Our customers run CNC turret punch presses and buy the lower cutters from us as wear parts. We need an oblong punch die for the C station of a thick turret, the fixed die that sits under the punch.

1. Volume: about 3,000 C-station dies a year, ordered in ones and twos in many slot sizes. An ordered size must ship within five working days.
2. Holder: outside diameter 88.9 mm, +0/-0.02. The pocket has a flat floor with a slug hole that clears the slot, and a side screw that stops the die lifting.
3. Height: 30.0 mm from pocket floor to cutting face, within 0.05 mm.
4. Key: the holder's key needs a keyway 6.35 mm wide and 7 mm deep, measured from the outside diameter. The customer must be able to set the slot along either axis of the sheet.
5. Punch for this size: 11.13 x 50.80 mm, with full-round ends.
6. Sheet: mild steel, 1.5 to 3 mm thick, mostly 2 mm, with a shear strength of 345 MPa. Runs are long, at hundreds of hits a minute.
7. The slot must be centred on the outside diameter within 0.03 mm.
8. Slugs must drop clear below. They must not jam or ride back up with the punch.
9. Sheets slide over the die in every direction. A leading edge that droops 2 mm must ride up without catching, throughout the die's life.
10. Customers sharpen the die by grinding the cutting face, then shim it back to height. They expect at least 2.5 mm of regrinding.
11. The die works in punching oil and is stored on open racks.
12. Works cost: no more than 120 dollars each.

We are a mid-sized press-tool maker with turning, milling, grinding, spark erosion, heat treatment, welding and assembly. We buy in bar, plate, forgings, castings, carbide, springs, fasteners and coatings.

# The design

**What one hit does to the die**

The punch outline is two straights of 39.67 mm and two half circles of 11.13 mm diameter, so the cut is 114.3 mm long. In 3 mm sheet at 345 MPa, a flat punch needs 114.3 x 3 x 345 = 118 kN. I design for 120 kN. In the usual 2 mm sheet it is 79 kN.

That force lands on a narrow band round the slot, goes down through the body and leaves through the pocket floor. The key only sets the angle. The die therefore needs a very hard edge, a stiff body and a flat seat.

**One solid die or a hard insert**

A hard insert in a softer body would save some tool steel. With 10 mm of wall round the slot, it would measure about 71 x 31 mm, which fits inside 88.9 mm. But it adds a precise joint to every die, and that joint's error comes out of the 0.03 mm allowed for centring. It also puts a second seat in the load path. At 120 dollars I prefer one solid piece.

The material is D2 tool steel at 58 to 60 HRC. Its hard carbides suit long runs, and it hardens in gas, with less movement than an oil quench. A tougher air-hardening steel such as A2 would chip less but wear sooner. Bar stock is the right start, because most of the blank stays in the die.

**Clearance for three sheet thicknesses**

I make the slot 11.43 x 51.10 mm, which is 0.30 mm over the punch, or 0.15 mm a side. That is 15% of 2 mm sheet, 20% of 1.5 mm and 10% of 3 mm. A total of 0.20 mm would be under 7% of the thickest sheet, which is tight and wears the edge. A total of 0.45 mm would be 30% of the thinnest and leave a heavy burr. The rim stays square and unbroken, since it is the cutting edge.

**Getting rid of the slug**

A straight slot through the full 30 mm is the simplest cut, but it would hold a stack of fifteen 2 mm slugs, all rubbing on the walls. I keep a straight land of about 5 mm behind the edge and open the slot below it.

The opening could flare or step. A 1.5 degree flare gains only 0.08 mm a side in its first 3 mm, and it has to be cut in hard steel for each order. A step gives full room at once and can be milled while the blank is soft. I choose a straight relief of 12.5 x 52.5 mm, which steps out 0.53 mm at the flanks and 0.70 mm at the ends. A tipped 3 mm slug measures √(11.43² + 3²) = 11.8 mm over its corners, so it cannot wedge across 12.5 mm.

Friction in the land holds each slug down until the next ones push it through. Raised ribs in the land would grip better, but they load a long, narrow opening at a few points and can start cracks. I leave them out.

**Edge, lip and seat under 120 kN**

- Edge: on a band 1 mm wide and 118 mm long, the pressure is 120,000 / 118 = about 1,000 MPa. The steel yields near 2,000 MPa.
- Lip over the relief: I limit regrinding to 3.2 mm, which leaves at least 1.8 mm of land. The load is 120,000 / 115 = 1,040 N per mm of edge, so the average shear is 1,040 / 1.8 = 580 MPa. A 1 mm radius under the land eases the corner. I estimate a peak of 970 MPa there when fully reground, still to be tested.
- Seat: a recess about 57 mm across and 0.4 mm deep leaves a ground ring 13.6 mm wide. Less the keyways, it has about 2,900 mm², so it bears 41 MPa on average. The ring is quicker to keep flat and clean than a full face.

Below the ramp and the keyways' countersinks, the thinnest wall is 11.2 mm, between the end of the relief and the keyway.

**A ramp that survives regrinding**

The sheet may droop 2 mm, and grinding takes 2.5 mm or more off the top. A 2 mm chamfer round the rim would be gone before the die is worn out. With 3.2 mm of regrinding, the ramp must start at least 5.2 mm high, so I make it 5.5 mm.

It is 12 mm wide, about 25 degrees, with a 5 mm radius into the cutting face. The keyways are 7 mm deep, so they come out in the ramp, 2.3 mm below the face of a new die. With nothing more, a sheet drooping 2 mm could catch on their upright walls after 0.3 mm of regrinding. So each keyway comes up in a 45 degree countersink, whose floor is 16 mm across and 5.7 mm below the face. After 3.2 mm of regrinding the floor is still 2.5 mm down, so the sheet meets a slope and passes over the keyway. The flat face is 62.7 mm across and leaves 5.8 mm beyond the ends of the slot, or 5.2 mm at the countersink in line with it.

At the other end, a chamfer 2.5 mm wide and 3.5 mm high leads the die into its pocket.

**Stock blanks, slots to order**

Five days is short for turning, hardening and grinding a single die. So I split the work. Blanks are made in batches and stocked hard and ground; only the land and keyways are cut to order.

The relief therefore has to suit more than one slot. With a step of 0.5 to 1.5 mm a side, this blank takes openings 9.5 to 11.5 mm wide and 49.5 to 51.5 mm long. Other sizes get blanks with other reliefs.

1. Saw annealed bar. Turn the diameter, both ends, the chamfer, ramp and recess, leaving 0.2 mm a side for grinding. The recess has a 0.8 mm fillet, so the tool's nose radius must be no larger.
2. Drill the start hole for the wire and mill the relief. Its 6.25 mm end radii let a 12 mm cutter through, and its 25 mm depth is about two cutter diameters. Turn the blank over onto a plug in the relief, which sets the angle, and mill the two countersinks with a 90 degree chamfer cutter.
3. Vacuum harden, gas quench and temper twice.
4. Grind the diameter to 88.89 mm, then the seat and cutting face. All three are open faces without shoulders. Stone the rims of the countersinks.
5. To order, wire-erode the slot and both keyways in one setting, seat up. Keyways milled soft could move in hardening and lose their angle to the slot. The setting is centred on the ground diameter and squared to a flank of the relief. An error of 0.2 degrees there takes only 0.07 mm of the 0.53 mm step. It moves the keyways by less than 0.2 mm, and the countersinks' floors reach 0.4 mm past their corners.
6. Demagnetise, inspect and coat with rust-preventive oil.

The keyways have 0.3 mm inside corners, which the wire can follow. One keyway lies in line with the slot and the other a quarter turn round, so the die fits along either axis of the sheet.

**Fitting it in the press**

There are no bought parts and there is no factory assembly. The setter cleans pocket and seat, puts in any shims, lowers the die onto its key with the cutting face up, and tightens the side screw. The punch goes in at the same angle, and a trial hit shows whether the gap is even.

**Check against the brief**

- Five-day shipping: to be tested. Stocked blanks leave only erosion, demagnetising, inspection and oiling.
- Diameter and height: met on nominal size, at 88.89 mm and 30.0 mm; each die is to be measured.
- Key and both slot directions: met, with two keyways 6.35 mm wide and 7 mm deep.
- Punch and sheet range: clearance is 10 to 20% of thickness. Edge and seat hold a single hit by calculation; the body's bending over the recess, the reground lip and wear life are to be tested. Before release, the bending also needs a fatigue sum at the 11.2 mm wall, with the keyway's 0.3 mm corners as notches.
- Centring within 0.03 mm: to be tested at inspection.
- Slugs: a tipped slug clears the relief by 0.7 mm. Whether friction alone stops slugs riding up is to be tested.
- Drooping sheet: the ramp is 5.5 mm high when new and 2.3 mm after 3.2 mm of regrinding, so away from the keyways it meets 2 mm. Across them the countersinks are 5.7 mm deep when new and 2.5 mm after regrinding, so a 2 mm droop clears their floors by 0.5 mm and meets a slope. A sheet corner crossing a countersink is still to be tested.
- Regrinding: to be tested. The land and ramp allow 3.2 mm, but the strength of the thinned lip is still an estimate.
- Oil and storage: not yet met. Bare D2 can rust on an open rack once its oil film is gone. So the die ships in rust-preventive oil, and a slip in the box tells the customer to renew it whenever the die goes back on the rack; how long it protects is to be tested.
- Cost: not costed. The solid body, the relief milled soft and the batch-made blanks serve it; the countersinks add milling and stoning to each blank.

Three weak spots stay open. Each regrind cuts into the ramp's blend, which must be stoned back. The countersinks reach the cutting face from the start, so their rims need stoning after each regrind too. Customers expect only to grind and shim, so they must still be asked whether they will do this stoning. And a chip left under the seat can crack a die this hard, so the slip in the box must also call for a clean pocket, seat and shims at every fitting.

design.py (build123d, millimetres) builds the pieces and their assembly, and ends with product, the parts list, where each made piece names the folder of its shop programs. Its other words: order: each copy with the way it comes from, and how far; part_of: the larger machine; yearly: how many are made in a year; spec: the ratings, loads, sizes and flows of such a product.

FILE: design.py
from build123d import *


# Body: thick turret die, station C
DIE_D = 88.9
DIE_TOLERANCE = 0.02  # all of it under size, for a slip fit in the holder
GROUND_D = DIE_D - DIE_TOLERANCE / 2
DIE_H = 30
LEAD_H, LEAD_W = 3.5, 2.5  # chamfer at the seat, leads the die into its holder
RAMP_H = 5.5  # chamfer round the cutting face, lets the sheet ride up
RAMP_W = 12  # makes the ramp about 25 degrees
RAMP_BLEND = 5  # radius from the ramp into the cutting face

# Recess in the seat, so that only the ground ring bears; it stays as tempered
RECESS_D = 57
RECESS_DEPTH = 0.4
RECESS_FILLET = 0.8

# Opening for an oblong punch of 0.438 x 2.000 in, with 0.012 in total clearance
PUNCH_W, PUNCH_L = 11.13, 50.8
CLEARANCE = 0.3  # best for 2 mm mild steel (15%); its limits are 1.5 and 3 mm
OPENING_W, OPENING_L = PUNCH_W + CLEARANCE, PUNCH_L + CLEARANCE
LAND = 5  # straight wall behind the edge, outlasts 3.2 of regrinding

# Slug relief, from the seat to the land: a standard slot of the stock blank,
# for any opening that leaves a step of 0.5 to 1.5 a side
RELIEF_W, RELIEF_L = 12.5, 52.5
RELIEF_FILLET = 1  # under the land

# Keyways, 1/4 in wide, for the holder's key, at 0 and 90 degrees to the opening
KEY_W, KEY_DEPTH, KEY_FILLET = 6.35, 7, 0.3
KEY_COUNT, KEY_SPACING = 2, 90
# Each comes up in the floor of a 45 degree countersink, which stays below a sheet
# drooping 2 after 3.2 of regrinding
KEY_SINK_D, KEY_SINK_H = 16, 5.7

PUNCH_FORCE = 120_000  # N, a flat punch in 3 mm mild steel


def make_die_body():
    """As it stands in the press: seat at z = 0, cutting face on top."""
    r = GROUND_D / 2
    with BuildPart() as die:
        # Turned blank with both chamfers and the recess
        with BuildSketch(Plane.XZ) as profile:
            Polygon((0, 0), (r - LEAD_W, 0), (r, LEAD_H), (r, DIE_H - RAMP_H),
                    (r - RAMP_W, DIE_H), (0, DIE_H), align=None)
            fillet(profile.vertices().group_by(Axis.Y)[-1].sort_by(Axis.X)[-1], RAMP_BLEND)
            with Locations((0, RECESS_DEPTH)):
                RectangleRounded(RECESS_D, DIE_H, RECESS_FILLET,
                                 align=(Align.CENTER, Align.MAX), mode=Mode.SUBTRACT)
        revolve(axis=Axis.Z)

        # Stepped slug relief
        with BuildSketch():
            SlotOverall(RELIEF_L, RELIEF_W, rotation=90)
        extrude(amount=DIE_H - LAND, mode=Mode.SUBTRACT)
        fillet(die.edges(Select.LAST).group_by(Axis.Z)[-1], RELIEF_FILLET)

        # Land; its square, unbroken rim is the cutting edge
        with BuildSketch():
            SlotOverall(OPENING_L, OPENING_W, rotation=90)
        extrude(amount=DIE_H, mode=Mode.SUBTRACT)

        # Countersinks round the keyways
        with Locations((0, 0, DIE_H - KEY_SINK_H)):
            with PolarLocations(r, KEY_COUNT, angular_range=KEY_COUNT * KEY_SPACING):
                Cone(KEY_SINK_D / 2, KEY_SINK_D / 2 + KEY_SINK_H, KEY_SINK_H,
                     align=(Align.CENTER, Align.CENTER, Align.MIN), mode=Mode.SUBTRACT)

        # Keyways
        with BuildSketch():
            with PolarLocations(r, KEY_COUNT, angular_range=KEY_COUNT * KEY_SPACING):
                RectangleRounded(2 * KEY_DEPTH, KEY_W, KEY_FILLET)
        extrude(amount=DIE_H, mode=Mode.SUBTRACT)
    return die.part


if __name__ == "__main__":
    assembly = Compound(children=[
        Location((0, 0, DIE_H), (180, 0, 0)) * make_die_body(),  # Die body-1
    ])

product = {
    "name": "Thick turret die, C station, oblong 0.438 x 2.000 in",
    "yearly": 3000,  # on such blanks, stocked hard and ground; the opening is wire-cut to order
    "part_of": "CNC turret punch press",
    "pieces": {
        # Bare and oiled; the unground recess and chamfers keep a bronze temper colour
        "Die body": {"folder": "die_body", "material": "tool steel D2",
                     "finish": "ground steel", "inside": "dark steel"},  # as hardened and eroded
    },
    "order": [{"put": ["Die body-1"]}],
    "spec": {
        "size": [DIE_D, DIE_D, DIE_H],
        "grams": 1215,
        "mates": [["Die body-1", "turret die C"]],
        # Spread along the cutting edge, and borne by the holder under the seat ring
        "loads": [{"on": "Die body-1", "newtons": PUNCH_FORCE, "way": [0, 0, 1], "at": [0, 0, 0]}],
    },
}
